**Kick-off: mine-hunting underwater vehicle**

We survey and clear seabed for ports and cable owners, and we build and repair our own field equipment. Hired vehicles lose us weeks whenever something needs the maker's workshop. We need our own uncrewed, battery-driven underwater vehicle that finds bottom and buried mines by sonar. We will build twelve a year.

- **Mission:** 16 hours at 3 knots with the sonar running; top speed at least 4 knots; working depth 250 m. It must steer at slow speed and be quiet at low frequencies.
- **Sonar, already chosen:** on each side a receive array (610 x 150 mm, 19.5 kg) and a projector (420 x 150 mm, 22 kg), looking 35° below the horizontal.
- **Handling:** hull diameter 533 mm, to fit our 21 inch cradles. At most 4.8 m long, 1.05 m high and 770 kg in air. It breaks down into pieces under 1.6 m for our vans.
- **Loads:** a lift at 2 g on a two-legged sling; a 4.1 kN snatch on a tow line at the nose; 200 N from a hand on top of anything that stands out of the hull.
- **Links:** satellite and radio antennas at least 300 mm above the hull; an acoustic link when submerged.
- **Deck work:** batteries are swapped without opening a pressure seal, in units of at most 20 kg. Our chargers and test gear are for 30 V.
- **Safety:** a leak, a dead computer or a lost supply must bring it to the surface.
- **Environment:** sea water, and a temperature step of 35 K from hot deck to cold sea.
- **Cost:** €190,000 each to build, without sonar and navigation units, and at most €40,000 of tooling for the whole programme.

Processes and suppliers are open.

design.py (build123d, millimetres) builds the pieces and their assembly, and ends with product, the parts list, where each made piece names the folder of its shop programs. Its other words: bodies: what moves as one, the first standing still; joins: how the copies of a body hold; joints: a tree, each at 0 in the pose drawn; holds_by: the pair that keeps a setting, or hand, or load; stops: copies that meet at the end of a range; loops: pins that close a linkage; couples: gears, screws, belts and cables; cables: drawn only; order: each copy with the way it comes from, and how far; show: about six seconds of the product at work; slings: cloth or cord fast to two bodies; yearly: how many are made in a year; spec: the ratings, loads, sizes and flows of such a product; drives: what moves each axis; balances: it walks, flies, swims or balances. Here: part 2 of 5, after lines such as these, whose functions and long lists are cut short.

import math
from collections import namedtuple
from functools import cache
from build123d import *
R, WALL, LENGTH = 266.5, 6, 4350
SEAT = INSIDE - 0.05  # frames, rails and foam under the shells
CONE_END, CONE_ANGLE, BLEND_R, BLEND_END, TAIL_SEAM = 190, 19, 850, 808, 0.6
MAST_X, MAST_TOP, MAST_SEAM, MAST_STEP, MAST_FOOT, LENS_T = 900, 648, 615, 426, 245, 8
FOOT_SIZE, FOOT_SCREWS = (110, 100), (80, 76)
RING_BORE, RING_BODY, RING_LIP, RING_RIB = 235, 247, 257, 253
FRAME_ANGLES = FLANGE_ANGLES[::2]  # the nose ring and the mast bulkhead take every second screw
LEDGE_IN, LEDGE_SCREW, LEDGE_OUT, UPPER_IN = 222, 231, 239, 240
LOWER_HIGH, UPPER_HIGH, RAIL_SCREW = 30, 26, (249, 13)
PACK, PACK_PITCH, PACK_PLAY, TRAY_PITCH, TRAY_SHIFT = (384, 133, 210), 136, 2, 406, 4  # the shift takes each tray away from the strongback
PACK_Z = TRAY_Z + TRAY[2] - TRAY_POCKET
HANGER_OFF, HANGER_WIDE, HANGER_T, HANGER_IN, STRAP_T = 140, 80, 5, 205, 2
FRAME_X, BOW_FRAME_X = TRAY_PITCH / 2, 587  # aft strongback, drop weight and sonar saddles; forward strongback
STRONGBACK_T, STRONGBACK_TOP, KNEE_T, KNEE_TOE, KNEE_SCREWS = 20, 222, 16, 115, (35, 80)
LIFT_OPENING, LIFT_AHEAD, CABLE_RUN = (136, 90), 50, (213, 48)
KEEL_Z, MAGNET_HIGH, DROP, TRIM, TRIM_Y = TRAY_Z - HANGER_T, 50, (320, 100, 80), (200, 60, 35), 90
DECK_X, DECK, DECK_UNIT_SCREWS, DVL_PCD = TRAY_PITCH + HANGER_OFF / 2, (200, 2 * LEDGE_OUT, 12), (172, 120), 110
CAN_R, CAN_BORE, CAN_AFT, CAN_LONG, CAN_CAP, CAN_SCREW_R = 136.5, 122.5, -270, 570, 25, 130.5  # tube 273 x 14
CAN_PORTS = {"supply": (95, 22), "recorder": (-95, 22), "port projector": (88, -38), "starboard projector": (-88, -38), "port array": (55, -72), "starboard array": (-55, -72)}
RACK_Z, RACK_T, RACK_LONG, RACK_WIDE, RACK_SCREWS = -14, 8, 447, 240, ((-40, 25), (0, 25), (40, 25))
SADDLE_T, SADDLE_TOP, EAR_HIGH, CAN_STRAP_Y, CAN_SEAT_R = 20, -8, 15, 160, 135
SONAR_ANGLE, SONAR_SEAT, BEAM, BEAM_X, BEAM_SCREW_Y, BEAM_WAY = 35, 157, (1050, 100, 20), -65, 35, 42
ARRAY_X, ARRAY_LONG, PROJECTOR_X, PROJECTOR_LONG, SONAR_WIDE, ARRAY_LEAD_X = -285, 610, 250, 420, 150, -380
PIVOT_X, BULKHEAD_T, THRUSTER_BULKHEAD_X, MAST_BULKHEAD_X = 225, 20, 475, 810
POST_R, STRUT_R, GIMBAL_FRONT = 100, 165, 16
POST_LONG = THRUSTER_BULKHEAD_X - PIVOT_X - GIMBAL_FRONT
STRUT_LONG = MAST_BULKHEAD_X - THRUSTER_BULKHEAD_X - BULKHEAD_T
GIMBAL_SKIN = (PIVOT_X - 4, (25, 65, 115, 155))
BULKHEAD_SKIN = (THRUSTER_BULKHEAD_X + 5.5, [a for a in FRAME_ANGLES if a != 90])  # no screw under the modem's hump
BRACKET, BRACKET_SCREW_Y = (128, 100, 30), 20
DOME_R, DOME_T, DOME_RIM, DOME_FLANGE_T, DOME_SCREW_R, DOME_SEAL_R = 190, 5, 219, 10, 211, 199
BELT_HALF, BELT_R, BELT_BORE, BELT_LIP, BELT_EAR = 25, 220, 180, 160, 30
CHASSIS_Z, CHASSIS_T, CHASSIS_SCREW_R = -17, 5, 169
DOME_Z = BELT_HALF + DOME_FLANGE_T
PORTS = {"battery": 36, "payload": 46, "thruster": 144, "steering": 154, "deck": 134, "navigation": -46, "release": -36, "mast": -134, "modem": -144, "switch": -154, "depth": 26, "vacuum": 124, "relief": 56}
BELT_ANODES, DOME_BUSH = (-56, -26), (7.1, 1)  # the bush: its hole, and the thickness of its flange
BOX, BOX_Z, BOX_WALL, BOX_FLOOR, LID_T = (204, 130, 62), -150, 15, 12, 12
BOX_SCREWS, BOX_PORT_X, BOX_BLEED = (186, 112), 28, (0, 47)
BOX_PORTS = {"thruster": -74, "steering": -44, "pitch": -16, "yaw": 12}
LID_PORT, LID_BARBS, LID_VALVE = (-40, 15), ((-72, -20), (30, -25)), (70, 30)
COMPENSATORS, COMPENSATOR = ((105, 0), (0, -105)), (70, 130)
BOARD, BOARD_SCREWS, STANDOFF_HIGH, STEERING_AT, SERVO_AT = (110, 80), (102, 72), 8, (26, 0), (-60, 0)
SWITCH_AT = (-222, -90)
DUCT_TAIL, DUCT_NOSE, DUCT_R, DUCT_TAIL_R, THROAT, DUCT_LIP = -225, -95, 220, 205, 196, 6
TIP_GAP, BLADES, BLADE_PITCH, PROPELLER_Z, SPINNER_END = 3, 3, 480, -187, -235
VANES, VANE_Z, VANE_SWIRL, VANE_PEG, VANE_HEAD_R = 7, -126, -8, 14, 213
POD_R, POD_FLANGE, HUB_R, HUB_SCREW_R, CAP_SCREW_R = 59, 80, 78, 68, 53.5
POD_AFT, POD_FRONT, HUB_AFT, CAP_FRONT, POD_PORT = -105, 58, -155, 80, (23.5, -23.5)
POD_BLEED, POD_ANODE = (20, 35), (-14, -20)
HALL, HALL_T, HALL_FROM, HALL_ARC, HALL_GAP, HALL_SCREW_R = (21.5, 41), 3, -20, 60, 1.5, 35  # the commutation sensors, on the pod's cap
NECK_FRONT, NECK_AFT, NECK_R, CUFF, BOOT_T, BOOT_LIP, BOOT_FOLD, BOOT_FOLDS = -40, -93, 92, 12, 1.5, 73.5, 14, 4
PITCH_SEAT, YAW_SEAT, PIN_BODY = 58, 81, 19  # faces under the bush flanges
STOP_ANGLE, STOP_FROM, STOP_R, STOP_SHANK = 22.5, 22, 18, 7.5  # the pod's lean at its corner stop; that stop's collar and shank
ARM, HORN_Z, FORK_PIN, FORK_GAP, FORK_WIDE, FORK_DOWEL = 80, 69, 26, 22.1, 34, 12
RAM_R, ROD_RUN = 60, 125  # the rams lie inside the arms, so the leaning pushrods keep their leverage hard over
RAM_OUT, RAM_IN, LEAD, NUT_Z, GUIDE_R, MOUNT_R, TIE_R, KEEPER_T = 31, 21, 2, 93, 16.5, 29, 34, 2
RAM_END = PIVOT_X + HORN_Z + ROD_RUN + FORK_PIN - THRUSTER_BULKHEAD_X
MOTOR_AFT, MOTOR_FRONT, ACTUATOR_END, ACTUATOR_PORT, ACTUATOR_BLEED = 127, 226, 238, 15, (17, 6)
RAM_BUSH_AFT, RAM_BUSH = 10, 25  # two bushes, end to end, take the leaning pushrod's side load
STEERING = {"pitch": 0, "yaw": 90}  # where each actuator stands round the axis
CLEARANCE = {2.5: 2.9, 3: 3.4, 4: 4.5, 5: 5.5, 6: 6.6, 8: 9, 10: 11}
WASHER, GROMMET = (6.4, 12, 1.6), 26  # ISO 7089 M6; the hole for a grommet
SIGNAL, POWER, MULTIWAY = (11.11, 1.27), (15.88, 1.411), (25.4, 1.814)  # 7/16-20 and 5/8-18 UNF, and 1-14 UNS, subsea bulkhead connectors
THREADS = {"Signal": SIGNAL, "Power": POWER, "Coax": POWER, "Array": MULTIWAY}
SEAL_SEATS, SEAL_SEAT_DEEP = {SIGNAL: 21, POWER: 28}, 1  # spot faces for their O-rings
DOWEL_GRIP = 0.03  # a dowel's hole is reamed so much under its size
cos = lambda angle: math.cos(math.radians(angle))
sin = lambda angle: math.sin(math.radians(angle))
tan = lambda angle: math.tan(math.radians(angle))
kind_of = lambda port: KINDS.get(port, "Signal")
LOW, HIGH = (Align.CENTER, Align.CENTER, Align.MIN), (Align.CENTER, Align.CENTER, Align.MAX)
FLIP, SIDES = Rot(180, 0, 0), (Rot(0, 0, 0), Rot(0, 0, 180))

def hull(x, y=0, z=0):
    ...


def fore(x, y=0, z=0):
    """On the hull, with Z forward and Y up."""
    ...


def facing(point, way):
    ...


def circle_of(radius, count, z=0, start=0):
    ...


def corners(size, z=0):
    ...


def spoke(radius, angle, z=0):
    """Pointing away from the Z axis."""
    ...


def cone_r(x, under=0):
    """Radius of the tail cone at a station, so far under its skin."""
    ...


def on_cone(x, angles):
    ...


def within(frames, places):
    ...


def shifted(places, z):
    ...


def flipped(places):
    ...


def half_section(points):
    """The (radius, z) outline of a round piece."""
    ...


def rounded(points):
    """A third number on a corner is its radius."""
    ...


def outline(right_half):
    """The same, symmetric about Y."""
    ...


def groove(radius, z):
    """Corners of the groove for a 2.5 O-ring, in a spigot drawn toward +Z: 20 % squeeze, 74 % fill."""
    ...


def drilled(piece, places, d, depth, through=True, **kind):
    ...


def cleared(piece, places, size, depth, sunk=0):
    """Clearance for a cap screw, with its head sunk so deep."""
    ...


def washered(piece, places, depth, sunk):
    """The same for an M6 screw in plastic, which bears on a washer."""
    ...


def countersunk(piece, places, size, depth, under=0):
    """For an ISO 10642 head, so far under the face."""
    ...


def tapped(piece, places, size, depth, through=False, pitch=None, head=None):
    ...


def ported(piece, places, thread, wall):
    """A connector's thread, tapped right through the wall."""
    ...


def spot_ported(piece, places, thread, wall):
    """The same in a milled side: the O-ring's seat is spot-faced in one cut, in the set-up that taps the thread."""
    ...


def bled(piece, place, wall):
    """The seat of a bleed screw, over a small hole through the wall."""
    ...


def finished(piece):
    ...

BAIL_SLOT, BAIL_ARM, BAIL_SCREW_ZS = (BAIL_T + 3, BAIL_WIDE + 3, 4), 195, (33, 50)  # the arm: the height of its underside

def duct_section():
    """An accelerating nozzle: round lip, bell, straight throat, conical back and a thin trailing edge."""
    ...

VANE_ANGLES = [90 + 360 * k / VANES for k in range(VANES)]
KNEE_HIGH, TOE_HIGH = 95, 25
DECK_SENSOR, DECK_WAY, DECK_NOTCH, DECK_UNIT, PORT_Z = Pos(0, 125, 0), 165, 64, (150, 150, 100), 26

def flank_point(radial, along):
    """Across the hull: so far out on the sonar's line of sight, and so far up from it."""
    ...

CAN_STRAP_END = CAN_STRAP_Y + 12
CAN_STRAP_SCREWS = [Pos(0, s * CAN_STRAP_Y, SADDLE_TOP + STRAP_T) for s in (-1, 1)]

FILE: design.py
def make_housing_strap():
    r, z = CAN_R + STRAP_T / 2, SADDLE_TOP + STRAP_T / 2
    with BuildPart() as strap:
        with BuildLine(Plane.YZ) as path:
            for side in (-1, 1):
                FilletPolyline((side * CAN_STRAP_END, z), (side * r, z), (side * r, 0), radius=1.5 * STRAP_T)
            CenterArc((0, 0), r, 0, 180)
        with BuildSketch(Plane.XZ.offset(-CAN_STRAP_END)):
            with Locations((0, z)):
                Rectangle(SADDLE_T, STRAP_T)
        sweep(path=path.line)
        cleared(strap, CAN_STRAP_SCREWS, 6, STRAP_T)
    return finished(strap)


def sonar_holes(long, z):
    return corners((long - 60, 2 * BEAM_SCREW_Y), z)


BEAM_SCREWS = [Pos(x - BEAM_X, s * BEAM_SCREW_Y, BEAM[2]) for x in (-FRAME_X, FRAME_X) for s in (-1, 1)]
SONARS = [(ARRAY_X, ARRAY_LONG), (PROJECTOR_X, PROJECTOR_LONG)]


def make_sonar_beam():
    """The stiff back of one side's receive array and projector, screwed hard to both saddles."""
    with BuildPart() as beam:
        with BuildSketch():
            Rectangle(*BEAM[:2])
            with Locations((ARRAY_LEAD_X - BEAM_X, 0)):
                Circle(BEAM_WAY / 2, mode=Mode.SUBTRACT)  # the array's plug passes
        extrude(amount=BEAM[2])
        countersunk(beam, BEAM_SCREWS, 8, BEAM[2])
        tapped(beam, [Pos(x - BEAM_X, 0, 0) * hole for x, long in SONARS for hole in sonar_holes(long, BEAM[2])], 8, BEAM[2], through=True)
    return finished(beam)


CAN_SEAL = 125
PAYLOAD_TUBE = [(CAN_SEAL, 0, 0.8), (CAN_R, 0, 0.5), (CAN_R, CAN_LONG, 0.5), (CAN_SEAL, CAN_LONG, 0.8), (CAN_SEAL, CAN_LONG - 22), (CAN_BORE, CAN_LONG - 24), (CAN_BORE, 24), (CAN_SEAL, 22)]
CAN_SPIGOT, CAN_SEAT_WIDE = 16, SADDLE_T + 1
CAN_SEATS = [x - CAN_AFT - CAN_CAP for x in (-FRAME_X, FRAME_X)]
PAYLOAD_CAP = [(0, -CAN_CAP), (CAN_R, -CAN_CAP, 1), (CAN_R, 0, 0.3), (CAN_SEAL - 0.05, 0), *groove(CAN_SEAL - 0.05, 8), (CAN_SEAL - 0.05, CAN_SPIGOT, 1), (0, CAN_SPIGOT)]
CAN_SCREWS = circle_of(CAN_SCREW_R, 8, 0, 22.5)
CAN_VALVES, CAN_PROBE, PROCESSOR = {"Relief valve": (0, 104), "Vacuum plug": (0, -104)}, (0, -114), (150, 170, 75)


def make_payload_tube():
    """The saddles lie in its two seats, and so hold it lengthwise."""
    with BuildPart() as tube:
        revolve(half_section(PAYLOAD_TUBE), Axis.Z)
        with BuildSketch(Plane.XZ):
            with Locations(*((CAN_SEAT_R, z) for z in CAN_SEATS)):
                Rectangle(5, CAN_SEAT_WIDE, align=(Align.MIN, Align.CENTER))
        revolve(axis=Axis.Z, mode=Mode.SUBTRACT)
        tapped(tube, flipped(CAN_SCREWS) + shifted(CAN_SCREWS, CAN_LONG), 5, 12)
    return finished(tube)


def payload_cap(with_ports):
    with BuildPart() as cap:
        revolve(half_section(PAYLOAD_CAP), Axis.Z)
        cleared(cap, flipped(shifted(CAN_SCREWS, -CAN_CAP)), 5, CAN_CAP)
        if with_ports:
            for name, (y, z) in CAN_PORTS.items():
                ported(cap, [Pos(y, z, -CAN_CAP) * FLIP], THREADS[kind_of(name)], CAN_CAP + CAN_SPIGOT)
            tapped(cap, [Pos(y, z, CAN_SPIGOT) for y, z in RACK_SCREWS], 6, 14)
        else:
            ported(cap, [Pos(*at, -CAN_CAP) * FLIP for at in CAN_VALVES.values()], SIGNAL, CAN_CAP + CAN_SPIGOT)
            tapped(cap, [Pos(0, 0, -CAN_CAP) * FLIP], 6, 10)  # anode
            tapped(cap, unit_holes(PROCESSOR, CAN_SPIGOT), 4, 8)  # the processor gives its heat to this cap, and the cap to the sea
    return finished(cap)


def make_payload_connector_cap():
    return payload_cap(True)


def make_payload_end_cap():
    return payload_cap(False)


# Electronics as name: (size, place on the rack or chassis)
RACK_TOP, RACK_NECK, RACK_TIP, RACK_FLANGE, RACK_BEND = RACK_Z + RACK_T, (124, 24), (184, 365), 45, 12  # neck and tip: their width, and where it changes
RACK_UNITS = {
    "Sonar amplifier": ((250, 170, 80), Pos(275, 0, RACK_TOP)),
    "Sonar receiver": ((230, 160, 70), Pos(246, 0, RACK_Z) * FLIP),
    "Payload converter": ((160, 74, 72), Pos(409, 0, RACK_Z) * FLIP * Rot(0, 0, 90)),
}
FAN, FAN_X, FAN_WAY, FAN_SCREWS = (80, 80, 25), 78, 76, (71.5, 71.5)  # an 80 mm fan
BEARER_R, BEARER_BORE, BEARER_T, BEARER_BAR, BEARER_YS, RACK_MIDDLE = CAN_BORE - 1, 108, 12, 16, (-70, 0, 70), RACK_Z + RACK_T / 2
CHASSIS_TOP = CHASSIS_Z + CHASSIS_T
CHASSIS_UNITS = {
    "Bus switch": ((110, 56, 50), Pos(0, 108, CHASSIS_TOP)),
    "Vehicle computer": ((96, 90, 85), Pos(-62, 16, CHASSIS_TOP)),
    "Radio": ((90, 55, 40), Pos(-45, -85, CHASSIS_TOP)),
    "Converter": ((120, 65, 32), Pos(0, 88, CHASSIS_Z) * FLIP),
    "Network switch": ((80, 70, 30), Pos(-62, -5, CHASSIS_Z) * FLIP),
    "Emergency battery": ((110, 55, 45), Pos(0, -105, CHASSIS_Z) * FLIP),
}
SAFETY_BOARD = Pos(72, -22, CHASSIS_TOP) * Rot(0, 0, 90)
CHASSIS_WAY = (0, -40)


def unit_holes(size, z=0):
    return [Pos(s * (size[0] / 2 + 5), 0, z) for s in (-1, 1)]


def unit_screws(units, z=0):
    return [place * hole for size, place in units.values() for hole in unit_holes(size, z)]


def rack_shelf():
    with BuildSketch() as sketch:
        for wide, end in ((RACK_WIDE, RACK_TIP[1]), (RACK_TIP[0], RACK_LONG)):
            with Locations((RACK_NECK[1], 0)):
                Rectangle(end - RACK_NECK[1], wide, align=(Align.MIN, Align.CENTER))
        with Locations((FAN_X, 0)):
            Circle(FAN_WAY / 2, mode=Mode.SUBTRACT)
    return sketch.sketch


def make_payload_rack():
    """Screwed to the connector cap, and slid into the tube with it. The fan draws air up through it, and the air goes down again beside its tip."""
    with BuildPart() as rack:
        with BuildSketch(Plane.XZ):
            Polygon((0, RACK_Z), (RACK_NECK[1], RACK_Z), (RACK_NECK[1], RACK_TOP), (RACK_T, RACK_TOP), (RACK_T, RACK_FLANGE), (0, RACK_FLANGE), align=None)
        extrude(amount=RACK_NECK[0] / 2, both=True)
        for corner, radius in (((0, 0, RACK_Z), RACK_BEND + RACK_T), ((RACK_T, 0, RACK_TOP), RACK_BEND)):
            fillet(rack.edges().filter_by(Axis.Y).sort_by_distance(corner)[0], radius)
        with BuildSketch(Plane.XY.offset(RACK_Z)):
            add(rack_shelf())
        extrude(amount=RACK_T)
        cleared(rack, [facing((RACK_T, y, z), (1, 0, 0)) for y, z in RACK_SCREWS], 6, RACK_T)
        tapped(rack, unit_screws(RACK_UNITS) + within([Pos(FAN_X, 0, RACK_TOP)], corners(FAN_SCREWS)), 4, RACK_T, through=True)
        tapped(rack, [facing((RACK_LONG, y, RACK_MIDDLE), (1, 0, 0)) for y in BEARER_YS], 4, 14)
    return finished(rack)


BEARER_SCREWS = [Pos(y, RACK_MIDDLE, BEARER_T) for y in BEARER_YS]


def make_rack_bearer():
    """Carries the rack's far end in the tube's bore, and lets air and leads through."""
    with BuildPart() as bearer:
        with BuildSketch():
            Circle(BEARER_R)
            Circle(BEARER_BORE, mode=Mode.SUBTRACT)
            with Locations((0, RACK_MIDDLE)):
                Rectangle(2 * BEARER_BORE + 8, BEARER_BAR)
        extrude(amount=BEARER_T)
        countersunk(bearer, BEARER_SCREWS, 4, BEARER_T)
    return finished(bearer)


# ================================================================ main housing
DOME_SCREWS = circle_of(DOME_SCREW_R, 12, 0, 15)
BELT_SCREWS = corners((BELT_EAR, 2 * LEDGE_SCREW), 12)
PORT_FLAT, DOME_GROOVE = BELT_R - SEAL_SEAT_DEEP, (5, 2.8)
CHASSIS_SCREWS = circle_of(CHASSIS_SCREW_R, 4, 0, 0)


def make_housing_dome():
    """A plain hemisphere, so the sea's pressure goes straight into the belt: 57 MPa at 300 m."""
    with BuildPart() as dome:
        with BuildSketch(Plane.XZ):
            Circle(DOME_R)
            Circle(DOME_R - DOME_T, mode=Mode.SUBTRACT)
            Rectangle(R, R, align=Align.MIN, mode=Mode.INTERSECT)
        revolve(axis=Axis.Z)
    return finished(dome)


def make_dome_flange():
    """Its seal face is machined after it is welded to the dome. Insulating bushes keep it and its screws apart."""
    with BuildPart() as flange:
        with BuildSketch():
            Circle(DOME_RIM)
            Circle(DOME_R - DOME_T - 1, mode=Mode.SUBTRACT)
        extrude(amount=DOME_FLANGE_T)
        drilled(flange, shifted(DOME_SCREWS, DOME_FLANGE_T), DOME_BUSH[0], DOME_FLANGE_T)
    return finished(flange)


def make_housing_belt():
    """The sphere's equator: a seal groove in each face, thirteen ports, two anodes, and two ears for the rails."""
    with BuildPart() as belt:
        with BuildSketch():
            Circle(BELT_R)
            with Locations(*(Rot(0, 0, a) * Pos(PORT_FLAT + 5, 0) for a in BELT_ANODES)):
                Rectangle(10, 60, mode=Mode.SUBTRACT)
            Circle(BELT_BORE, mode=Mode.SUBTRACT)
        extrude(amount=BELT_HALF, both=True)
        with BuildSketch() as ears:
            Circle(BELT_R)
            Rectangle(120, 2 * R, mode=Mode.INTERSECT)
            RectangleRounded(BELT_EAR + 24, 2 * LEDGE_OUT, 6)
            fillet(ears.vertices().filter_by(lambda v: abs(v.X) < 30 and abs(v.Y) < BELT_R), 10.5)
            Circle(BELT_R - 10, mode=Mode.SUBTRACT)
        extrude(amount=12)
        with BuildSketch(Plane.XY.offset(-BELT_HALF)):
            Circle(BELT_BORE + 5)
            Circle(BELT_LIP, mode=Mode.SUBTRACT)
        extrude(amount=CHASSIS_Z + BELT_HALF)
        for side in (-1, 1):  # 3.5 O-ring: 20 % squeeze, 69 % fill
            with BuildSketch(Plane.XY.offset(side * BELT_HALF)):
                Circle(DOME_SEAL_R + DOME_GROOVE[0] / 2)
                Circle(DOME_SEAL_R - DOME_GROOVE[0] / 2, mode=Mode.SUBTRACT)
            extrude(amount=-side * DOME_GROOVE[1], mode=Mode.SUBTRACT)
        tapped(belt, shifted(DOME_SCREWS, BELT_HALF) + flipped(shifted(DOME_SCREWS, -BELT_HALF)), 5, 10)
        tapped(belt, [spoke(PORT_FLAT, a) for a in BELT_ANODES], 6, 10)
        tapped(belt, shifted(CHASSIS_SCREWS, CHASSIS_Z), 5, CHASSIS_Z + BELT_HALF, through=True)
        cleared(belt, BELT_SCREWS, 6, 12)
        for name, angle in PORTS.items():
            spot_ported(belt, [spoke(PORT_FLAT, angle)], THREADS[kind_of(name)], PORT_FLAT - BELT_BORE)
    return finished(belt)


def make_main_chassis():
    with BuildPart() as chassis:
        with BuildSketch(Plane.XY.offset(CHASSIS_Z)):
            Circle(BELT_BORE - 2)
            with Locations(CHASSIS_WAY):
                Circle(GROMMET / 2, mode=Mode.SUBTRACT)
        extrude(amount=CHASSIS_T)
        cleared(chassis, shifted(CHASSIS_SCREWS, CHASSIS_TOP), 5, CHASSIS_T)
        tapped(chassis, unit_screws(CHASSIS_UNITS), 4, CHASSIS_T, through=True)
        tapped(chassis, within([SAFETY_BOARD], corners(BOARD_SCREWS)), 3, CHASSIS_T, through=True)
    return finished(chassis)


def bare_board():
    with BuildPart() as board:
        Box(*BOARD, 1.6, align=LOW)
        drilled(board, corners(BOARD_SCREWS, 1.6), 3.2, 1.6)
    return finished(board)


def make_safety_board():
    return bare_board()


def make_steering_board():
    return bare_board()


# ================================================================ tail frame
POSTS, STRUTS = circle_of(POST_R, 4, 0, 45), circle_of(STRUT_R, 4, 0, 45)
ACTUATORS = {name: Rot(0, 0, turn) * Pos(0, RAM_R, 0) for name, turn in STEERING.items()}
MOUNTS, TIES = circle_of(MOUNT_R, 4, 0, 45), circle_of(TIE_R, 4, 0, 45)
BRACKET_Z = MAST_FOOT - BRACKET[2] / 2
BRACKET_SCREWS = [Pos(s * BRACKET_SCREW_Y, BRACKET_Z, 0) for s in (-1, 1)]
HOSE_WAY, MODEM_WAY, ANODE_AT = (28, -28), (0, 122), (190, -90)


def under_skin(frame, screws):
    """The tail's skin screws of both halves, where they enter a frame."""
    return within([frame.inverse() * hull(0) * half for half in (Rot(0, 0, 0), FLIP)], shifted(screws, -WALL))


def make_mast_bulkhead():
    with BuildPart() as bulkhead:
        with BuildSketch():
            Circle(SEAT)
            with Locations((-162, 0), (162, 0)):
                RectangleRounded(130, 110, 20, mode=Mode.SUBTRACT)
            with Locations((0, 62)):
                RectangleRounded(130, 240, 30, mode=Mode.SUBTRACT)
            with Locations((-35, -226), (35, -226)):
                Circle(10, mode=Mode.SUBTRACT)  # drains
            with Locations((-BOX_BLEED[0], BOX_Z + BOX_BLEED[1])):
                Circle(11, mode=Mode.SUBTRACT)  # for the junction box's bleed screw
        extrude(amount=BULKHEAD_T)
        tapped(bulkhead, [spoke(SEAT, a + half, BULKHEAD_T / 2) for a in FRAME_ANGLES for half in (0, 180)], 6, 12)
        cleared(bulkhead, shifted(STRUTS + BRACKET_SCREWS + corners((2 * RAIL_SCREW[0], 2 * RAIL_SCREW[1])), BULKHEAD_T), 8, BULKHEAD_T)
        cleared(bulkhead, within([Pos(0, BOX_Z, BULKHEAD_T)], corners(BOX_SCREWS)), 6, BULKHEAD_T)
        tapped(bulkhead, [Pos(*at, BULKHEAD_T) for at in (SWITCH_AT, ANODE_AT)], 8, BULKHEAD_T, through=True)
    return finished(bulkhead)


THRUSTER_BULKHEAD = [(0, 0), (cone_r(THRUSTER_BULKHEAD_X, WALL + 0.05), 0), (cone_r(THRUSTER_BULKHEAD_X + BULKHEAD_T, WALL + 0.05), BULKHEAD_T), (0, BULKHEAD_T)]


def make_thruster_bulkhead():
    with BuildPart() as bulkhead:
        revolve(half_section(THRUSTER_BULKHEAD), Axis.Z)
        with BuildSketch():
            with Locations(*(place.position for place in ACTUATORS.values())):
                Circle(18.05)
            with Locations(HOSE_WAY):
                Circle(34)
            with Locations(MODEM_WAY):
                Circle(14)
            with Locations(*(Rot(0, 0, a) * Pos(155, 0) for a in (20, 160, 180, 200, 250, 290, 340))):
                Circle(18)
        extrude(amount=BULKHEAD_T, mode=Mode.SUBTRACT)
        cleared(bulkhead, flipped(POSTS + STRUTS + [Pos(*at) for at in COMPENSATORS]), 8, BULKHEAD_T)
        cleared(bulkhead, flipped(within(ACTUATORS.values(), MOUNTS)), 6, BULKHEAD_T)
        tapped(bulkhead, under_skin(fore(THRUSTER_BULKHEAD_X), on_cone(*BULKHEAD_SKIN)), 6, 12)
    return finished(bulkhead)


GIMBAL_POST = [(0, 0), (10, 0, 0.5), (10, POST_LONG, 0.5), (0, POST_LONG)]
stop_z = lambda r: (POST_R - POD_R / cos(STOP_ANGLE) - r) / tan(STOP_ANGLE) - GIMBAL_FRONT  # where the leaning pod's side lies so far from the post's axis
STOP_POST = [*GIMBAL_POST[:2], (10, STOP_FROM), (STOP_R, STOP_FROM, 0.5), (STOP_R, stop_z(STOP_R)), (STOP_SHANK, stop_z(STOP_SHANK)), (STOP_SHANK, POST_LONG, 0.5), (0, POST_LONG)]
TAIL_STRUT = [(0, 0), (12, 0, 0.5), (12, STRUT_LONG, 0.5), (0, STRUT_LONG)]


def make_gimbal_post():
    with BuildPart() as post:
        revolve(half_section(GIMBAL_POST), Axis.Z)
        tapped(post, [FLIP, Pos(0, 0, POST_LONG)], 8, 18)
        drilled(post, [spoke(10, 0, POST_LONG - 50)], 6, 20)  # for a tommy bar
    return finished(post)


def make_stop_post():
    """The post that faces both rams. Its cone stops the pod's cap before the pushrods reach dead centre, and its slim shank clears the pod's hose."""
    with BuildPart() as post:
        revolve(half_section(STOP_POST), Axis.Z)
        tapped(post, [FLIP, Pos(0, 0, POST_LONG)], 8, 18)
        drilled(post, [spoke(STOP_SHANK, 0, POST_LONG - 50)], 6, 2 * STOP_SHANK)  # for a tommy bar
    return finished(post)


def make_tail_strut():
    with BuildPart() as strut:
        revolve(half_section(TAIL_STRUT), Axis.Z)
        tapped(strut, [FLIP, Pos(0, 0, STRUT_LONG)], 8, 18)
    return finished(strut)


BRACKET_MAST, BRACKET_WAY = Pos(MAST_X - MAST_BULKHEAD_X - BULKHEAD_T, 0, 0), 32


def make_mast_bracket():
    with BuildPart() as bracket:
        Box(*BRACKET, align=(Align.MIN, Align.CENTER, Align.MAX))
        with Locations(BRACKET_MAST):
            Cylinder(BRACKET_WAY / 2, BRACKET[2], align=HIGH, mode=Mode.SUBTRACT)  # the mast's plug is mated above it, and goes down through it
        tapped(bracket, [facing((0, s * BRACKET_SCREW_Y, -BRACKET[2] / 2), (-1, 0, 0)) for s in (-1, 1)], 8, 18)
        tapped(bracket, within([BRACKET_MAST], corners(FOOT_SCREWS)), 6, 16)
    return finished(bracket)


BOX_ROOM = (BOX[0] - 2 * BOX_WALL, BOX[1] - 2 * BOX_WALL, 12)
BOX_SEAL, LID_GROOVE = (BOX_ROOM[0] + 9, BOX_ROOM[1] + 9, 16.5), (3.4, 2)
LID_SCREWS = corners((BOX[0] - 14, BOX[1] - 14)) + corners((84, BOX[1] - 9))  # a key reaches them all past the compensator
SERVO = (56, 46, 24)
SERVO_PLACE = Pos(*SERVO_AT, BOX_FLOOR) * Rot(0, 0, 90)
STEERING_BOARD = Pos(*STEERING_AT, BOX_FLOOR)
BOX_SEAT, BOX_VENT = BOX[1] / 2 - SEAL_SEAT_DEEP, Pos(*BOX_BLEED, 0) * FLIP
BOX_SOCKETS = {name: facing((x, BOX_SEAT, BOX_PORT_X + 8), (0, 1, 0)) for name, x in BOX_PORTS.items()}


def make_junction_box():
    """Full of oil at sea pressure, so its walls carry no load."""
    with BuildPart() as box:
        with BuildSketch():
            RectangleRounded(*BOX[:2], 6)
        extrude(amount=BOX[2])
        with BuildSketch(Plane.XY.offset(BOX_FLOOR)):
            RectangleRounded(*BOX_ROOM)
        extrude(amount=BOX[2], mode=Mode.SUBTRACT)
        with BuildSketch(Plane.XY.offset(BOX[2])):  # 2.5 cord: 20 % squeeze
            for wide, mode in ((LID_GROOVE[0], Mode.ADD), (-LID_GROOVE[0], Mode.SUBTRACT)):
                RectangleRounded(BOX_SEAL[0] + wide, BOX_SEAL[1] + wide, BOX_SEAL[2] + wide / 2, mode=mode)
        extrude(amount=-LID_GROOVE[1], mode=Mode.SUBTRACT)
        tapped(box, flipped(corners(BOX_SCREWS)), 6, 16)
        tapped(box, shifted(LID_SCREWS, BOX[2]), 4, 12)
        tapped(box, within([STEERING_BOARD], corners(BOARD_SCREWS)), 3, 8)
        tapped(box, within([SERVO_PLACE], unit_holes(SERVO)), 3, 8)
        for name, place in BOX_SOCKETS.items():
            spot_ported(box, [place], THREADS[kind_of(name)], BOX_WALL + 3)
        bled(box, BOX_VENT, BOX_FLOOR)
    return finished(box)


def make_junction_lid():
    with BuildPart() as lid:
        with BuildSketch():
            RectangleRounded(*BOX[:2], 6)
        extrude(amount=LID_T)
        cleared(lid, shifted(LID_SCREWS, LID_T), 4, LID_T)
        ported(lid, [Pos(*LID_PORT, LID_T)], POWER, LID_T)
        tapped(lid, [Pos(*at, LID_T) for at in (*LID_BARBS, LID_VALVE)], 8, LID_T, through=True, pitch=1)
    return finished(lid)


# ================================================================ gimbal and thruster
GIMBAL_BORE, GIMBAL_AFT = 86, NECK_FRONT + CUFF
GIMBAL_HOUSING = [(GIMBAL_BORE, NECK_FRONT, 1), (NECK_R, NECK_FRONT, 1), (NECK_R, GIMBAL_AFT), (cone_r(PIVOT_X + GIMBAL_AFT, WALL + 0.05), GIMBAL_AFT), (cone_r(PIVOT_X + GIMBAL_FRONT, WALL + 0.05), GIMBAL_FRONT), (GIMBAL_BORE, GIMBAL_FRONT, 1)]
GIMBAL_RING = [(67, -13, 1), (83, -13, 1), (83, 13, 1), (67, 13, 1)]
PITCH_PINS, YAW_PINS = [spoke(PITCH_SEAT, a) for a in (0, 180)], [spoke(YAW_SEAT, a) for a in (90, 270)]
PIN_SEAT = 1.2 + PIN_BODY  # over the bush's flange and its end play
PIN_SLOT, SPOT_FACE, BUSH_SEAT = (3, 2), 21, (14, 7.5)
GIMBAL_PIN = [(0, -PIN_BODY - 7), (5.98, -PIN_BODY - 7, 0.6), (5.98, -PIN_BODY), (8, -PIN_BODY, 1), (8, -3), (6.9, -3), (6.9, 0), (10, 0), (10, 3, 0.5), (0, 3)]


def make_gimbal_housing():
    with BuildPart() as housing:
        revolve(half_section(GIMBAL_HOUSING), Axis.Z)
        tapped(housing, shifted(YAW_PINS, PIN_SEAT + 12), 16, YAW_SEAT + PIN_SEAT + 12 - GIMBAL_BORE, through=True, pitch=1.5, head=(SPOT_FACE, 12))
        tapped(housing, shifted(POSTS, GIMBAL_FRONT), 8, 13)
        tapped(housing, under_skin(fore(PIVOT_X), on_cone(*GIMBAL_SKIN)), 6, 12)
    return finished(housing)


def make_gimbal_ring():
    with BuildPart() as ring:
        revolve(half_section(GIMBAL_RING), Axis.Z)
        tapped(ring, shifted(PITCH_PINS, PIN_SEAT + 5), 16, 17, through=True, pitch=1.5, head=(SPOT_FACE, 5))
        drilled(ring, shifted(YAW_PINS, 2), BUSH_SEAT[0], 17, head=(SPOT_FACE, 2), ream=True)
    return finished(ring)


def make_gimbal_pin():
    with BuildPart() as pin:
        revolve(half_section(GIMBAL_PIN), Axis.Z)
        with BuildSketch(Plane.XY.offset(3)):
            Rectangle(22, PIN_SLOT[0])
        extrude(amount=-PIN_SLOT[1], mode=Mode.SUBTRACT)
    return finished(pin)


STATOR_R, STATOR_AFT, STATOR_FRONT, ROTOR_AFT, ROTOR_FRONT, HUB_SPIGOT = 47.5, -87, 41, -78, 32, 44
FLANGE_FRONT, CAP_AFT = POD_AFT + CUFF, POD_FRONT - 12
POD_TUBE = [(HUB_SPIGOT, POD_AFT, 0.8), (POD_FLANGE, POD_AFT, 0.5), (POD_FLANGE, FLANGE_FRONT, 1), (POD_R, FLANGE_FRONT), (POD_R, POD_FRONT, 0.5), (STATOR_R, POD_FRONT, 0.8), (STATOR_R, STATOR_AFT), (HUB_SPIGOT, STATOR_AFT)]
THRUST_AFT, SEAL_AFT = FLANGE_FRONT - 30, HUB_AFT + 3  # the oil presses the shaft seals against a lip
POD_HUB = [(16, HUB_AFT), (HUB_R, HUB_AFT, 1), (HUB_R, POD_AFT - 0.8 * BOOT_T, 0.3), (BOOT_LIP - 0.5, POD_AFT - 0.8 * BOOT_T), (BOOT_LIP - 0.5, POD_AFT, 0.3), (HUB_SPIGOT - 0.03, POD_AFT), *groove(HUB_SPIGOT - 0.03, POD_AFT + 6), (HUB_SPIGOT - 0.03, FLANGE_FRONT, 0.8), (26.01, FLANGE_FRONT, 0.5), (26.01, THRUST_AFT), (22.5, THRUST_AFT), (22.5, SEAL_AFT + 16), (20, SEAL_AFT + 16, 1), (20, SEAL_AFT), (16, SEAL_AFT)]
POD_CAP = [(21.015, CAP_AFT, 0.5), (STATOR_R - 0.03, CAP_AFT, 0.8), *groove(STATOR_R - 0.03, CAP_AFT + 6), (STATOR_R - 0.03, POD_FRONT), (POD_R, POD_FRONT, 0.3), (POD_R, CAP_FRONT, 1), (0, CAP_FRONT), (0, POD_FRONT + 4), (18, POD_FRONT + 4), (18, POD_FRONT + 0.5), (21.015, POD_FRONT + 0.5)]
THRUST_RETAINER = [(22.5, 0, 0.3), (41, 0, 0.3), (41, 4, 0.3), (22.5, 4, 0.3)]
THRUST_SEAT, PILOT_SEAT, SCREW_SEAT = 12.505, 10.005, 5.003  # radii of the bearing seats, k5
DRIVE_FRONT, DRIVE_AFT, SHAFT_END, KEY_Z = HUB_AFT - 2, HUB_AFT - 47, -227, -180
DRIVE_R = 8  # leaves the hub a shoulder of 113 mm2, inside the seals' diameter
SHAFT = [(0, SHAFT_END), (6, SHAFT_END, 1), (6, DRIVE_AFT - 2), (4.7, DRIVE_AFT - 2), (4.7, DRIVE_AFT + 1.5), (DRIVE_R - 0.01, DRIVE_AFT + 1.5, 0.5), (DRIVE_R - 0.01, DRIVE_FRONT), (11, DRIVE_FRONT, 0.6), (11, THRUST_AFT - 10), (THRUST_SEAT, THRUST_AFT - 10, 1), (THRUST_SEAT, THRUST_AFT + 0.5), (11.4, THRUST_AFT + 0.5), (11.4, THRUST_AFT + 3.5), (THRUST_SEAT, THRUST_AFT + 3.5), (THRUST_SEAT, FLANGE_FRONT), (15.5, FLANGE_FRONT), (15.5, ROTOR_AFT - 6), (21, ROTOR_AFT - 6, 0.5), (21, ROTOR_AFT, 0.5), (17.98, ROTOR_AFT), (17.98, ROTOR_FRONT, 0.8), (12.5, ROTOR_FRONT), (12.5, CAP_AFT), (PILOT_SEAT, CAP_AFT), (PILOT_SEAT, POD_FRONT, 0.6), (0, POD_FRONT)]
DRIVE_HUB = [(DRIVE_R, DRIVE_AFT, 0.5), (20, DRIVE_AFT, 1), (20, DRIVE_FRONT - 12), (45, DRIVE_FRONT - 12, 0.5), (45, DRIVE_FRONT, 0.5), (DRIVE_R, DRIVE_FRONT, 0.3)]
HUB_SCREWS = [Rot(0, 0, a + 180 / VANES) * Pos(HUB_SCREW_R, 0, 0) for a in VANE_ANGLES]
CAP_SCREWS, RETAINER_SCREWS, DRIVE_SCREWS = circle_of(CAP_SCREW_R, 4, 0, 45), circle_of(34, 4), circle_of(33, BLADES, 0, 30)
HALL_SCREWS = [Rot(0, 0, a) * Pos(HALL_SCREW_R, 0, 0) for a in (HALL_FROM + 12, HALL_FROM + HALL_ARC - 12)]
HORN_FLAT = ARM - FORK_PIN
HORNS = {name: Rot(0, 0, turn) * Pos(0, HORN_FLAT, HORN_Z) * Rot(-90, 0, 0) for name, turn in STEERING.items()}
FORK_DOWELS = [Pos(s * FORK_DOWEL, 0, 0) for s in (-1, 1)]
VANE_ROOTS = [spoke(HUB_R, a, VANE_Z) for a in VANE_ANGLES]

PEG = Rot(0, 0, VANE_SWIRL) * Pos(VANE_PEG, 0, 0)


def make_pod_tube():
    with BuildPart() as tube:
        revolve(half_section(POD_TUBE), Axis.Z)
        tapped(tube, flipped(shifted(HUB_SCREWS, POD_AFT)), 5, CUFF, through=True)
        tapped(tube, shifted(CAP_SCREWS, POD_FRONT), 5, 12)
        for pin in PITCH_PINS:
            with Locations(pin):
                Cylinder(SPOT_FACE / 2, 3, align=LOW, mode=Mode.SUBTRACT)
                Cylinder(BUSH_SEAT[0] / 2, BUSH_SEAT[1], align=HIGH, mode=Mode.SUBTRACT)
    return finished(tube)


def make_pod_hub():
    """Holds the thrust bearings and the two shaft seals, and carries the vanes."""
    with BuildPart() as hub:
        revolve(half_section(POD_HUB), Axis.Z)
        cleared(hub, flipped(shifted(HUB_SCREWS, HUB_AFT)), 5, POD_AFT - HUB_AFT, sunk=10)
        tapped(hub, shifted(RETAINER_SCREWS, FLANGE_FRONT), 4, 10)
        tapped(hub, VANE_ROOTS, 6, 17)
        drilled(hub, within(VANE_ROOTS, [PEG]), 4.2, 6, through=False)
    return finished(hub)


def make_pod_cap():
    with BuildPart() as cap:
        revolve(half_section(POD_CAP), Axis.Z)
        with Locations(*HORNS.values()):
            Box(80, 30, 10, align=LOW, mode=Mode.SUBTRACT)
        cleared(cap, shifted(CAP_SCREWS, CAP_FRONT), 5, CAP_FRONT - POD_FRONT)
        ported(cap, [Pos(*POD_PORT, CAP_FRONT)], POWER, CAP_FRONT - CAP_AFT)
        bled(cap, Pos(*POD_BLEED, CAP_FRONT), CAP_FRONT - CAP_AFT)
        tapped(cap, [Pos(*POD_ANODE, CAP_FRONT)], 6, 10)
        tapped(cap, flipped(shifted(HALL_SCREWS, CAP_AFT)), 3, 7)
        tapped(cap, HORNS.values(), 6, 13)
        drilled(cap, within(HORNS.values(), FORK_DOWELS), 4 - DOWEL_GRIP, 8, through=False, ream=True)
    return finished(cap)


def make_thrust_retainer():
    with BuildPart() as retainer:
        revolve(half_section(THRUST_RETAINER), Axis.Z)
        countersunk(retainer, shifted(RETAINER_SCREWS, 4), 4, 4)
    return finished(retainer)


SHAFT_KEY, SHAFT_KEYWAY, SHAFT_KEY_PLACE = (5, 32), DRIVE_R + 2.3, spoke(DRIVE_R - 3, 0, KEY_Z)  # DIN 6885 A 5 x 5


def keyseat(place, key):
    with BuildPart() as seat:
        with BuildSketch(Plane(place)):
            SlotOverall(key[1], key[0])
        extrude(amount=key[0])
    return seat.part


def make_propeller_shaft():
    with BuildPart() as shaft:
        revolve(half_section(SHAFT), Axis.Z)
        add(keyseat(SHAFT_KEY_PLACE, SHAFT_KEY), mode=Mode.SUBTRACT)
    return finished(shaft)


def make_drive_hub():
    with BuildPart() as hub:
        revolve(half_section(DRIVE_HUB), Axis.Z)
        with Locations((0, 0, DRIVE_AFT)):
            Box(SHAFT_KEYWAY, SHAFT_KEY[0], DRIVE_FRONT - DRIVE_AFT, align=(Align.MIN, Align.CENTER, Align.MIN), mode=Mode.SUBTRACT)
        tapped(hub, shifted(DRIVE_SCREWS, DRIVE_FRONT), 6, 12, through=True)
    return finished(hub)


def foil(plane, chord, thick, lead, camber=0):
    """A foil with its nose at -X, so far ahead of the origin, and a blunt tail."""
    stations = (0.02, 0.08, 0.2, 0.4, 0.6, 0.8, 1)
    half = lambda t: 5 * thick * (0.2969 * math.sqrt(t) - 0.126 * t - 0.3516 * t**2 + 0.2843 * t**3 - 0.1036 * t**4) + 0.7 * t
    side = lambda s: [(t * chord - lead, 4 * camber * t * (1 - t) + s * half(t)) for t in stations]
    with BuildSketch(plane) as sketch:
        with BuildLine():
            Spline(*reversed(side(1)), (-lead, 0), *side(-1))
            Line(side(1)[-1], side(-1)[-1])
        make_face()
    return sketch.sketch.face()


def make_stator_vane():
    """Swirls the inflow against the propeller, and so takes back its torque; one long screw ties duct, vane and hub together."""
    root = spoke(HUB_R, 0, VANE_Z)
    with BuildPart() as vane:
        extrude(foil(Plane(root * Pos(0, 0, -3) * Rot(0, 0, VANE_SWIRL)), 44, 12, 16), amount=DUCT_R - HUB_R - 8, dir=(1, 0, 0))
        Cylinder(HUB_R, 400, mode=Mode.SUBTRACT)
        revolve(duct_section().rotate(Axis.Z, -20), Axis.Z, 40, mode=Mode.SUBTRACT)
        with Locations(root * PEG * Pos(0, 0, -1)):
            Cylinder(1.9, 6)
        cleared(vane, [spoke(DUCT_R, 0, VANE_Z)], 6, DUCT_R - HUB_R)
    return finished(vane)


# Blade sections as (radius, chord, thickness)
BLADE = [(60, 62, 13), (90, 70, 11), (125, 76, 8.5), (160, 70, 6), (198, 50, 3.5)]
PROPELLER_FRONT = HUB_AFT - 3
SPINNER = [(22, SPINNER_END, 2), (HUB_R - 6, SPINNER_END, 8), (HUB_R - 1, PROPELLER_FRONT, 1), (45.3, PROPELLER_FRONT), (45.3, DRIVE_FRONT - 12), (20.2, DRIVE_FRONT - 12, 0.8), (20.2, DRIVE_AFT), (22, DRIVE_AFT - 2)]
SPINNER_SEAT = DRIVE_FRONT - 51


def make_propeller():
    """Three blades of constant pitch; right-handed, seen from aft."""
    with BuildPart() as blade:
        planes = [Plane(spoke(r, 0, PROPELLER_Z) * Rot(0, 0, math.degrees(math.atan(BLADE_PITCH / (2 * math.pi * r))) - 90)) for r, *_ in BLADE]
        loft([foil(plane, chord, thick, 0.5 * chord, -0.03 * chord) for plane, (_, chord, thick) in zip(planes, BLADE)])
        Cylinder(THROAT - TIP_GAP, 600, rotation=(0, 0, 180), mode=Mode.INTERSECT)
    with BuildPart() as propeller:
        revolve(half_section(SPINNER).rotate(Axis.Z, 30), Axis.Z)
        with Locations(*circle_of(0, BLADES, 0, 90)):
            add(blade.part)
        washered(propeller, flipped(shifted(DRIVE_SCREWS, SPINNER_END)), DRIVE_FRONT - 12 - SPINNER_END, sunk=SPINNER_SEAT - SPINNER_END)
    return finished(propeller)


# ================================================================ steering actuator
ACTUATOR_R, CHAMBER_AFT, CHAMBER_FRONT, HOUSING_FRONT = 39, NUT_Z - RAM_OUT, NUT_Z + 8 + RAM_IN, MOTOR_AFT + 12
BEARINGS_FRONT, MOTOR_BORE, COIL_AFT, COIL_LONG, MAGNETS_AFT, MAGNETS_LONG = MOTOR_AFT + 16, 26, 148, 54, 152.5, 45
SLEEVE_FRONT, SCREW_END, END_CAP_AFT = 200, 207, MOTOR_FRONT - 11
BUSH_FRONT = RAM_BUSH_AFT + 2 * RAM_BUSH
RAM_HOUSING = [(15, 0, 0.5), (18, 0, 0.8), (18, BULKHEAD_T), (ACTUATOR_R, BULKHEAD_T, 0.5), (ACTUATOR_R, HOUSING_FRONT, 0.5), (24, HOUSING_FRONT, 0.8), (24, CHAMBER_FRONT), (22, CHAMBER_FRONT), (22, CHAMBER_AFT), (10.4, CHAMBER_AFT), (10.4, BUSH_FRONT), (11.5, BUSH_FRONT), (11.5, 7, 0.4), (15, 7)]
MOTOR_HOUSING = [(13.01, MOTOR_AFT, 0.4), (23.97, MOTOR_AFT, 0.8), *groove(23.97, MOTOR_AFT + 6), (23.97, HOUSING_FRONT + 0.2), (30, HOUSING_FRONT + 0.2, 0.3), (30, MOTOR_FRONT, 0.3), (MOTOR_BORE, MOTOR_FRONT, 0.8), (MOTOR_BORE, COIL_AFT), (24, COIL_AFT), (24, COIL_AFT - 2), (11, COIL_AFT - 2), (11, BEARINGS_FRONT), (13.01, BEARINGS_FRONT)]
END_CAP = [(0, END_CAP_AFT), (MOTOR_BORE - 0.03, END_CAP_AFT, 0.8), *groove(MOTOR_BORE - 0.03, END_CAP_AFT + 5.5), (MOTOR_BORE - 0.03, MOTOR_FRONT), (ACTUATOR_R, MOTOR_FRONT, 0.5), (ACTUATOR_R, ACTUATOR_END, 0.5), (0, ACTUATOR_END)]
STOP_DISC = [(11, CHAMBER_FRONT, 0.3), (23.9, CHAMBER_FRONT, 0.5), (23.9, MOTOR_AFT, 0.3), (11, MOTOR_AFT, 0.3)]
RAM = [(0, RAM_END), (9.98, RAM_END, 1), (9.98, NUT_Z, 0.3), (0, NUT_Z)]
RAM_NUT = [(0, NUT_Z - 14), (8, NUT_Z - 14, 1), (8, NUT_Z - 3), (7, NUT_Z - 3), (7, NUT_Z), (21.5, NUT_Z, 0.5), (21.5, NUT_Z + 8, 0.5), (0, NUT_Z + 8)]
LEAD_SCREW = [(0, CHAMBER_AFT - 15), (5, CHAMBER_AFT - 15, 1.2), (5, CHAMBER_FRONT - 4), (3.7, CHAMBER_FRONT - 4), (3.7, CHAMBER_FRONT + 0.5), (7, CHAMBER_FRONT + 0.5, 0.3), (7, MOTOR_AFT, 0.3), (SCREW_SEAT, MOTOR_AFT), (SCREW_SEAT, SLEEVE_FRONT - 3), (4.3, SLEEVE_FRONT - 3), (4.3, SLEEVE_FRONT - 1), (SCREW_SEAT, SLEEVE_FRONT - 1), (SCREW_SEAT, SCREW_END, 0.6), (0, SCREW_END)]
ROTOR_SLEEVE = [(5.01, BEARINGS_FRONT, 0.3), (7.2, BEARINGS_FRONT), (7.2, MAGNETS_AFT - 3), (12.5, MAGNETS_AFT - 3, 0.3), (12.5, MAGNETS_AFT, 0.3), (9.98, MAGNETS_AFT), (9.98, SLEEVE_FRONT, 0.5), (5.01, SLEEVE_FRONT, 0.3)]
GUIDE, GUIDE_LONG, OIL_SLOT = Pos(GUIDE_R, 0, 0), 75, (2, 6)  # the slot: its width, and how far it reaches from the axis
SCREW_KEY, SCREW_KEYWAY, SCREW_KEY_PLACE = (3, 16), 6.3, spoke(3.2, 0, 174)  # DIN 6885 A 3 x 3
MAGNET_SEAT = (6.1, 2)  # in the screw's end, for the encoder
ENCODER_SCREWS = [Pos(s * 11, 0, 0) for s in (-1, 1)]
PUSHROD_LONG = 76
PUSHROD = [(0, -PUSHROD_LONG / 2), (7, -PUSHROD_LONG / 2, 0.5), (7, PUSHROD_LONG / 2, 0.5), (0, PUSHROD_LONG / 2)]
CLEVIS_PIN = [(0, -FORK_WIDE - 3), (3.98, -FORK_WIDE - 3, 0.6), (3.98, -FORK_WIDE - 1.1), (3, -FORK_WIDE - 1.1), (3, -FORK_WIDE - 0.1), (3.98, -FORK_WIDE - 0.1), (3.98, 0), (6, 0), (6, 2.5, 0.5), (0, 2.5)]
FORK_BASE, FORK_SEAT = 11, 4.5
FORK_SLOT, FORK_DOWEL_DEEP = (4.05, 5.5), 6  # the second dowel's slot: its width and length
FORK_EYE = facing((FORK_WIDE / 2, 0, FORK_PIN), (1, 0, 0))


def make_ram_housing():
    with BuildPart() as housing:
        revolve(half_section(RAM_HOUSING), Axis.Z)
        tapped(housing, flipped(shifted(MOUNTS, BULKHEAD_T)), 6, 13)
        tapped(housing, shifted(TIES, HOUSING_FRONT), 5, 13)
        drilled(housing, shifted([GUIDE], CHAMBER_AFT), 6 - DOWEL_GRIP, CHAMBER_AFT - MOTOR_AFT + GUIDE_LONG + 1, through=False, ream=True)
    return finished(housing)


def make_seal_keeper():
    """Holds the rod seal in against the oil."""
    with BuildPart() as keeper:
        with BuildSketch():
            Circle(MOUNT_R + 8)
            Circle(12, mode=Mode.SUBTRACT)
            with Locations(*MOUNTS):
                Circle(CLEARANCE[6] / 2, mode=Mode.SUBTRACT)
        extrude(amount=KEEPER_T)
    return finished(keeper)


def make_motor_housing():
    with BuildPart() as housing:
        revolve(half_section(MOTOR_HOUSING), Axis.Z)
    return finished(housing)


def make_actuator_cap():
    with BuildPart() as cap:
        revolve(half_section(END_CAP), Axis.Z)
        cleared(cap, shifted(TIES, ACTUATOR_END), 5, ACTUATOR_END - MOTOR_FRONT)
        ported(cap, [Pos(0, ACTUATOR_PORT, ACTUATOR_END)], SIGNAL, ACTUATOR_END - END_CAP_AFT)
        bled(cap, Pos(*ACTUATOR_BLEED, ACTUATOR_END), ACTUATOR_END - END_CAP_AFT)
        tapped(cap, flipped(shifted(ENCODER_SCREWS, END_CAP_AFT)), 3, 7)
    return finished(cap)


def make_stop_disc():
    """Clamps the thrust pair's outer rings, steadies the guide rod, and ends the ram's way in."""
    with BuildPart() as disc:
        revolve(half_section(STOP_DISC), Axis.Z)
        drilled(disc, shifted([GUIDE], MOTOR_AFT), 6.1, MOTOR_AFT - CHAMBER_FRONT)
    return finished(disc)


def make_ram():
    with BuildPart() as ram:
        revolve(half_section(RAM), Axis.Z)
        tapped(ram, [Pos(0, 0, RAM_END) * FLIP], 6, 13)
        drilled(ram, [Pos(0, 0, NUT_Z)], 11, 17 + RAM_OUT + RAM_IN, through=False)
        tapped(ram, [Pos(0, 0, NUT_Z)], 16, 16, pitch=1.5)
    return finished(ram)


def make_ram_nut():
    with BuildPart() as nut:
        revolve(half_section(RAM_NUT), Axis.Z)
        with Locations((0, 0, NUT_Z)):  # lets oil into and out of the ram's bore
            Box(OIL_SLOT[1], OIL_SLOT[0], 40, align=(Align.MIN, Align.CENTER, Align.CENTER), mode=Mode.SUBTRACT)
        tapped(nut, [Pos(0, 0, NUT_Z + 8)], 10, 22, through=True, pitch=LEAD)  # Tr10x2
        drilled(nut, shifted([GUIDE], NUT_Z + 8), 6.4, 8)
        drilled(nut, [Pos(0, s * 15, NUT_Z + 8) for s in (-1, 1)], 6, 8)  # oil passes here
    return finished(nut)


def make_lead_screw():
    with BuildPart() as screw:
        revolve(half_section(LEAD_SCREW), Axis.Z)
        add(keyseat(SCREW_KEY_PLACE, SCREW_KEY), mode=Mode.SUBTRACT)
        with Locations((0, 0, SCREW_END)):
            Cylinder(MAGNET_SEAT[0] / 2, MAGNET_SEAT[1], align=HIGH, mode=Mode.SUBTRACT)
    return finished(screw)


def make_rotor_sleeve():
    with BuildPart() as sleeve:
        revolve(half_section(ROTOR_SLEEVE), Axis.Z)
        with Locations((0, 0, BEARINGS_FRONT)):
            Box(SCREW_KEYWAY, SCREW_KEY[0], SLEEVE_FRONT - BEARINGS_FRONT, align=(Align.MIN, Align.CENTER, Align.MIN), mode=Mode.SUBTRACT)
    return finished(sleeve)


def make_fork():
    with BuildPart() as fork:
        with BuildSketch(Plane.YZ):
            add(outline([(11, 0), (11, FORK_PIN + 10, 10)]))
        extrude(amount=FORK_WIDE / 2, both=True)
        with Locations((0, 0, FORK_BASE)):
            Box(FORK_GAP, 30, 30, align=LOW, mode=Mode.SUBTRACT)
        cleared(fork, [Pos(0, 0, FORK_BASE)], 6, FORK_BASE, sunk=FORK_BASE - FORK_SEAT)
        drilled(fork, [FORK_EYE], 8, FORK_WIDE, ream=True)
        drilled(fork, flipped(FORK_DOWELS[:1]), 4.02, FORK_DOWEL_DEEP, through=False, ream=True)  # on the pod, dowels take the rod's push
        with BuildSketch(Plane(FORK_DOWELS[1])):
            SlotOverall(FORK_SLOT[1], FORK_SLOT[0])
        extrude(amount=FORK_DOWEL_DEEP, mode=Mode.SUBTRACT)
    return finished(fork)


def make_clevis_pin():
    with BuildPart() as pin:
        revolve(half_section(CLEVIS_PIN), Axis.Z)
    return finished(pin)


def make_pushrod():
    with BuildPart() as rod:
        revolve(half_section(PUSHROD), Axis.Z)
        tapped(rod, [Pos(0, 0, PUSHROD_LONG / 2), FLIP * Pos(0, 0, PUSHROD_LONG / 2)], 8, 20)
    return finished(rod)


# ================================================================ buoyancy foam
DECK_FOAM, DECK_WELL_FOAM, KEEL_FOAM, PAYLOAD_FOAM, BILGE_FOAM, BOW_FOAM, PLUG_FOAM = 193, 220, 170, 197, 123, 114, 116
DOME_FOAM, MAST_FOAM, TAIL_FOAM, CONE_FOAM, LOWER_TAIL_FOAM = 221, 198, 200, 94, 130
TERRACE, HOLLOW_TERRACE = 15, 8
FOAM_EDGE, DOME_FOAM_Z, DOME_ROOM, KEEL_WAY = UPPER_IN - 1, 50, DOME_R + 2, (140, -150)
TAIL_FOAM_X = MAST_BULKHEAD_X - TAIL_FOAM - 10
CONE_FOAM_X = TAIL_FOAM_X - CONE_FOAM - 2


def foam_segment(above, radius=SEAT, edge=FOAM_EDGE):
    """What lies above a height inside the hull, with a groove at its crown for air or water."""
    with BuildSketch() as sketch:
        Circle(radius)
        with Locations((0, above)):
            Rectangle(2 * edge, 2 * R, align=(Align.CENTER, Align.MIN), mode=Mode.INTERSECT)
        with Locations((0, radius + 6)):
            Circle(14, mode=Mode.SUBTRACT)
    return sketch.sketch


def ring_well():
    """A lifting ring lies folded in it."""
    with BuildSketch() as sketch:
        with Locations((0, R)):
            RectangleRounded(LIFT_OPENING[1] + 2, 2 * (R - STRONGBACK_TOP + 10), 12)
    return sketch.sketch


def make_deck_foam():
    with BuildPart() as foam:
        with BuildSketch():
            add(foam_segment(CABLE_RUN[1] + 8))
            RectangleRounded(2 * HANGER_IN + 10, 2 * (PACK_Z + PACK[2] + 3 * STRAP_T), 10.5, mode=Mode.SUBTRACT)
        extrude(amount=DECK_FOAM)
    return finished(foam)


def make_deck_well_foam():
    """Lies over the knees, and under the aft lifting ring."""
    with BuildPart() as foam:
        with BuildSketch():
            add(foam_segment(KNEE_HIGH + 5, edge=232))
            add(ring_well(), mode=Mode.SUBTRACT)
        extrude(amount=DECK_WELL_FOAM)
    return finished(foam)


def keel_section():
    with BuildSketch() as sketch:
        add(foam_segment(LOWER_HIGH + 2, edge=R))
        RectangleRounded(2 * (HANGER_IN + HANGER_T + 1), 2 * (2 - KEEL_Z), 12, mode=Mode.SUBTRACT)
        with Locations(*((s * KEEL_WAY[0], -KEEL_WAY[1]) for s in (-1, 1))):
            RectangleRounded(26, 56, 12, mode=Mode.SUBTRACT)
    return sketch.sketch


def make_keel_foam():
    with BuildPart() as foam:
        extrude(keel_section(), KEEL_FOAM)
    return finished(foam)


def make_keel_side_foam():
    """Lies under a trim weight, and beside the drop weight."""
    with BuildPart() as foam:
        with BuildSketch():
            add(keel_section())
            RectangleRounded(2 * (KEEL_WAY[0] + 13.5), 2 * (28.5 - KEEL_WAY[1]), 12, mode=Mode.SUBTRACT)
        extrude(amount=KEEL_FOAM)
        split(bisect_by=Plane.YZ.offset(DROP[1] / 2 + 6))
    return finished(foam)


def make_payload_foam():
    """Arches over the housing, with a way for the cables at each side."""
    with BuildPart() as foam:
        with BuildSketch():
            add(foam_segment(32))
            Circle(CAN_R + 4, mode=Mode.SUBTRACT)
            with Locations((-245, 0), (245, 0)):
                RectangleRounded(100, 2 * 74, 12, mode=Mode.SUBTRACT)
        extrude(amount=PAYLOAD_FOAM)
    return finished(foam)


def make_payload_well_foam():
    """Lies over the recorder and the knees, and under the forward lifting ring."""
    with BuildPart() as foam:
        with BuildSketch():
            add(foam_segment(PORT_Z + 12))
            RectangleRounded(DECK_UNIT[1] + 4, 2 * (DECK[2] + DECK_UNIT[2] + 2), 20, mode=Mode.SUBTRACT)
            with Locations((-255, 0), (255, 0)):
                RectangleRounded(100, 2 * (KNEE_HIGH + 5), 12, mode=Mode.SUBTRACT)
            add(ring_well(), mode=Mode.SUBTRACT)
        extrude(amount=PAYLOAD_FOAM)
    return finished(foam)


def make_flank_foam():
    """Lies on the back of a sonar beam, between the housing and the rail."""
    inner, back, foot = CAN_R + 1.5, SONAR_SEAT - 0.05, -38
    lower = flank_point(back, (inner - back * cos(SONAR_ANGLE)) / sin(SONAR_ANGLE))
    upper = flank_point(back, (foot + back * sin(SONAR_ANGLE)) / cos(SONAR_ANGLE))
    with BuildPart() as foam:
        with BuildSketch():
            add(rounded([lower, (*upper, 10.5), (LEDGE_IN - 1, foot), (LEDGE_IN - 1, 30), (inner, 30)]))
        extrude(amount=BILGE_FOAM / 2, both=True)
    return finished(foam)


def make_bilge_foam():
    with BuildPart() as foam:
        with BuildSketch():
            add(foam_segment(100))
            add(outline([(x, -z) for x, z in (flank_point(r, -SONAR_WIDE / 2 - 2) for r in (100, 2 * R))]), mode=Mode.INTERSECT)
            Circle(CAN_R + 1, mode=Mode.SUBTRACT)
        extrude(amount=BILGE_FOAM)
    return finished(foam)


def make_bow_foam():
    with BuildPart() as foam:
        with BuildSketch():
            add(foam_segment(2, edge=R))
            with Locations((-R, 0), (R, 0)):
                RectangleRounded(100, 2 * LOWER_HIGH + 12, 12, mode=Mode.SUBTRACT)
            RectangleRounded(2 * TRIM_Y, 2 * (TRIM[2] + 12), 12, mode=Mode.SUBTRACT)
            RectangleRounded(310, 60, 12, mode=Mode.SUBTRACT)
        extrude(amount=BOW_FOAM)
    return finished(foam)


def joint_foam(ways, bail):
    """ways: where the cable way at each side begins, the height of its middle."""
    x, z, high = ways
    with BuildPart() as foam:
        with BuildSketch():
            Circle(RING_BORE - 0.1)
            with Locations((0, RING_BORE + 6), (0, -RING_BORE - 6)):
                Circle(20, mode=Mode.SUBTRACT)
            with Locations((-R, z), (R, z)):
                RectangleRounded(2 * (R - x), high, 15, mode=Mode.SUBTRACT)
            if bail:
                with Locations((0, R)):
                    RectangleRounded(30, 2 * (R - BAIL_ARM + 11), 12, mode=Mode.SUBTRACT)
        extrude(amount=PLUG_FOAM / 2, both=True)
    return finished(foam)


def make_joint_foam():
    return joint_foam((195, 45, 60), True)


def make_tail_joint_foam():
    """A hand reaches the main housing's forward plugs through its ways."""
    return joint_foam((100, -60, 260), False)


def hollow_r(z):
    return math.ceil(math.sqrt(DOME_ROOM**2 - z**2))


def dome_foam(long, mast):
    """A terraced hollow takes a quarter of the main housing."""
    with BuildPart() as foam:
        with BuildSketch():
            add(foam_segment(DOME_FOAM_Z))
            if mast:
                with Locations((0, R)):
                    RectangleRounded(BRACKET[1] + 8, 2 * (R - 160), 12, mode=Mode.SUBTRACT)
        extrude(amount=long)
        for z in range(0, min(long, DOME_ROOM), HOLLOW_TERRACE):
            with Locations((0, DOME_Z, z)):
                Cylinder(hollow_r(z), HOLLOW_TERRACE, align=LOW, mode=Mode.SUBTRACT)
    return finished(foam)


def make_dome_foam():
    return dome_foam(DOME_FOAM, False)


HATCH_ROOM = (150, 100)  # where the mast foam ends under the hatch, and over what length


def hatch_room():
    with BuildSketch() as sketch:
        with Locations((-HATCH_ROOM[0], DOME_FOAM_Z - 15)):
            RectangleRounded(FOAM_EDGE - HATCH_ROOM[0] + 20, R - DOME_FOAM_Z - 15, 12, align=(Align.MAX, Align.MIN))
    return sketch.sketch


def make_mast_foam():
    """Leaves a hand room under the deck hatch."""
    with BuildPart() as foam:
        add(dome_foam(MAST_FOAM, True))
        with BuildSketch(Plane.XY.offset(MAST_FOAM)):
            add(hatch_room())
        extrude(amount=-HATCH_ROOM[1], mode=Mode.SUBTRACT)
    return finished(foam)


def tail_foam_r(x):
    return round(R - BLEND_R + math.sqrt((BLEND_R - WALL) ** 2 - (BLEND_END - x) ** 2) - 1)


def saddle_foam(x, long):
    """Straddles two struts, and is stepped to follow the cone."""
    with BuildPart() as foam:
        for step in (0, long / 2):
            with BuildSketch(Plane.XY.offset(step)):
                add(foam_segment(DOME_FOAM_Z, tail_foam_r(x + step)))
                RectangleRounded(110, 350, 20, mode=Mode.SUBTRACT)
                with Locations(*(strut.position - (0, 50) for strut in STRUTS[:2])):
                    SlotCenterToCenter(100, 24.1, rotation=90, mode=Mode.SUBTRACT)
            extrude(amount=long / 2)
    return finished(foam)


def make_tail_foam():
    return saddle_foam(TAIL_FOAM_X, TAIL_FOAM)


def make_cone_foam():
    return saddle_foam(CONE_FOAM_X, CONE_FOAM)


BED_LONG = 100  # so far the lower tail foam follows the fairing


def bed_r(z):
    return R - BLEND_R + math.sqrt((BLEND_R - R + SEAT) ** 2 - (BLEND_END - TAIL_FOAM_X - z) ** 2)


def foam_bed():
    with BuildSketch(Plane.XZ) as sketch:
        with BuildLine():
            ThreePointArc(*((bed_r(z), z) for z in (0, BED_LONG / 2, BED_LONG)))
            Polyline((bed_r(BED_LONG), BED_LONG), (bed_r(BED_LONG), LOWER_TAIL_FOAM), (0, LOWER_TAIL_FOAM), (0, 0), (bed_r(0), 0))
        make_face()
    return sketch.sketch
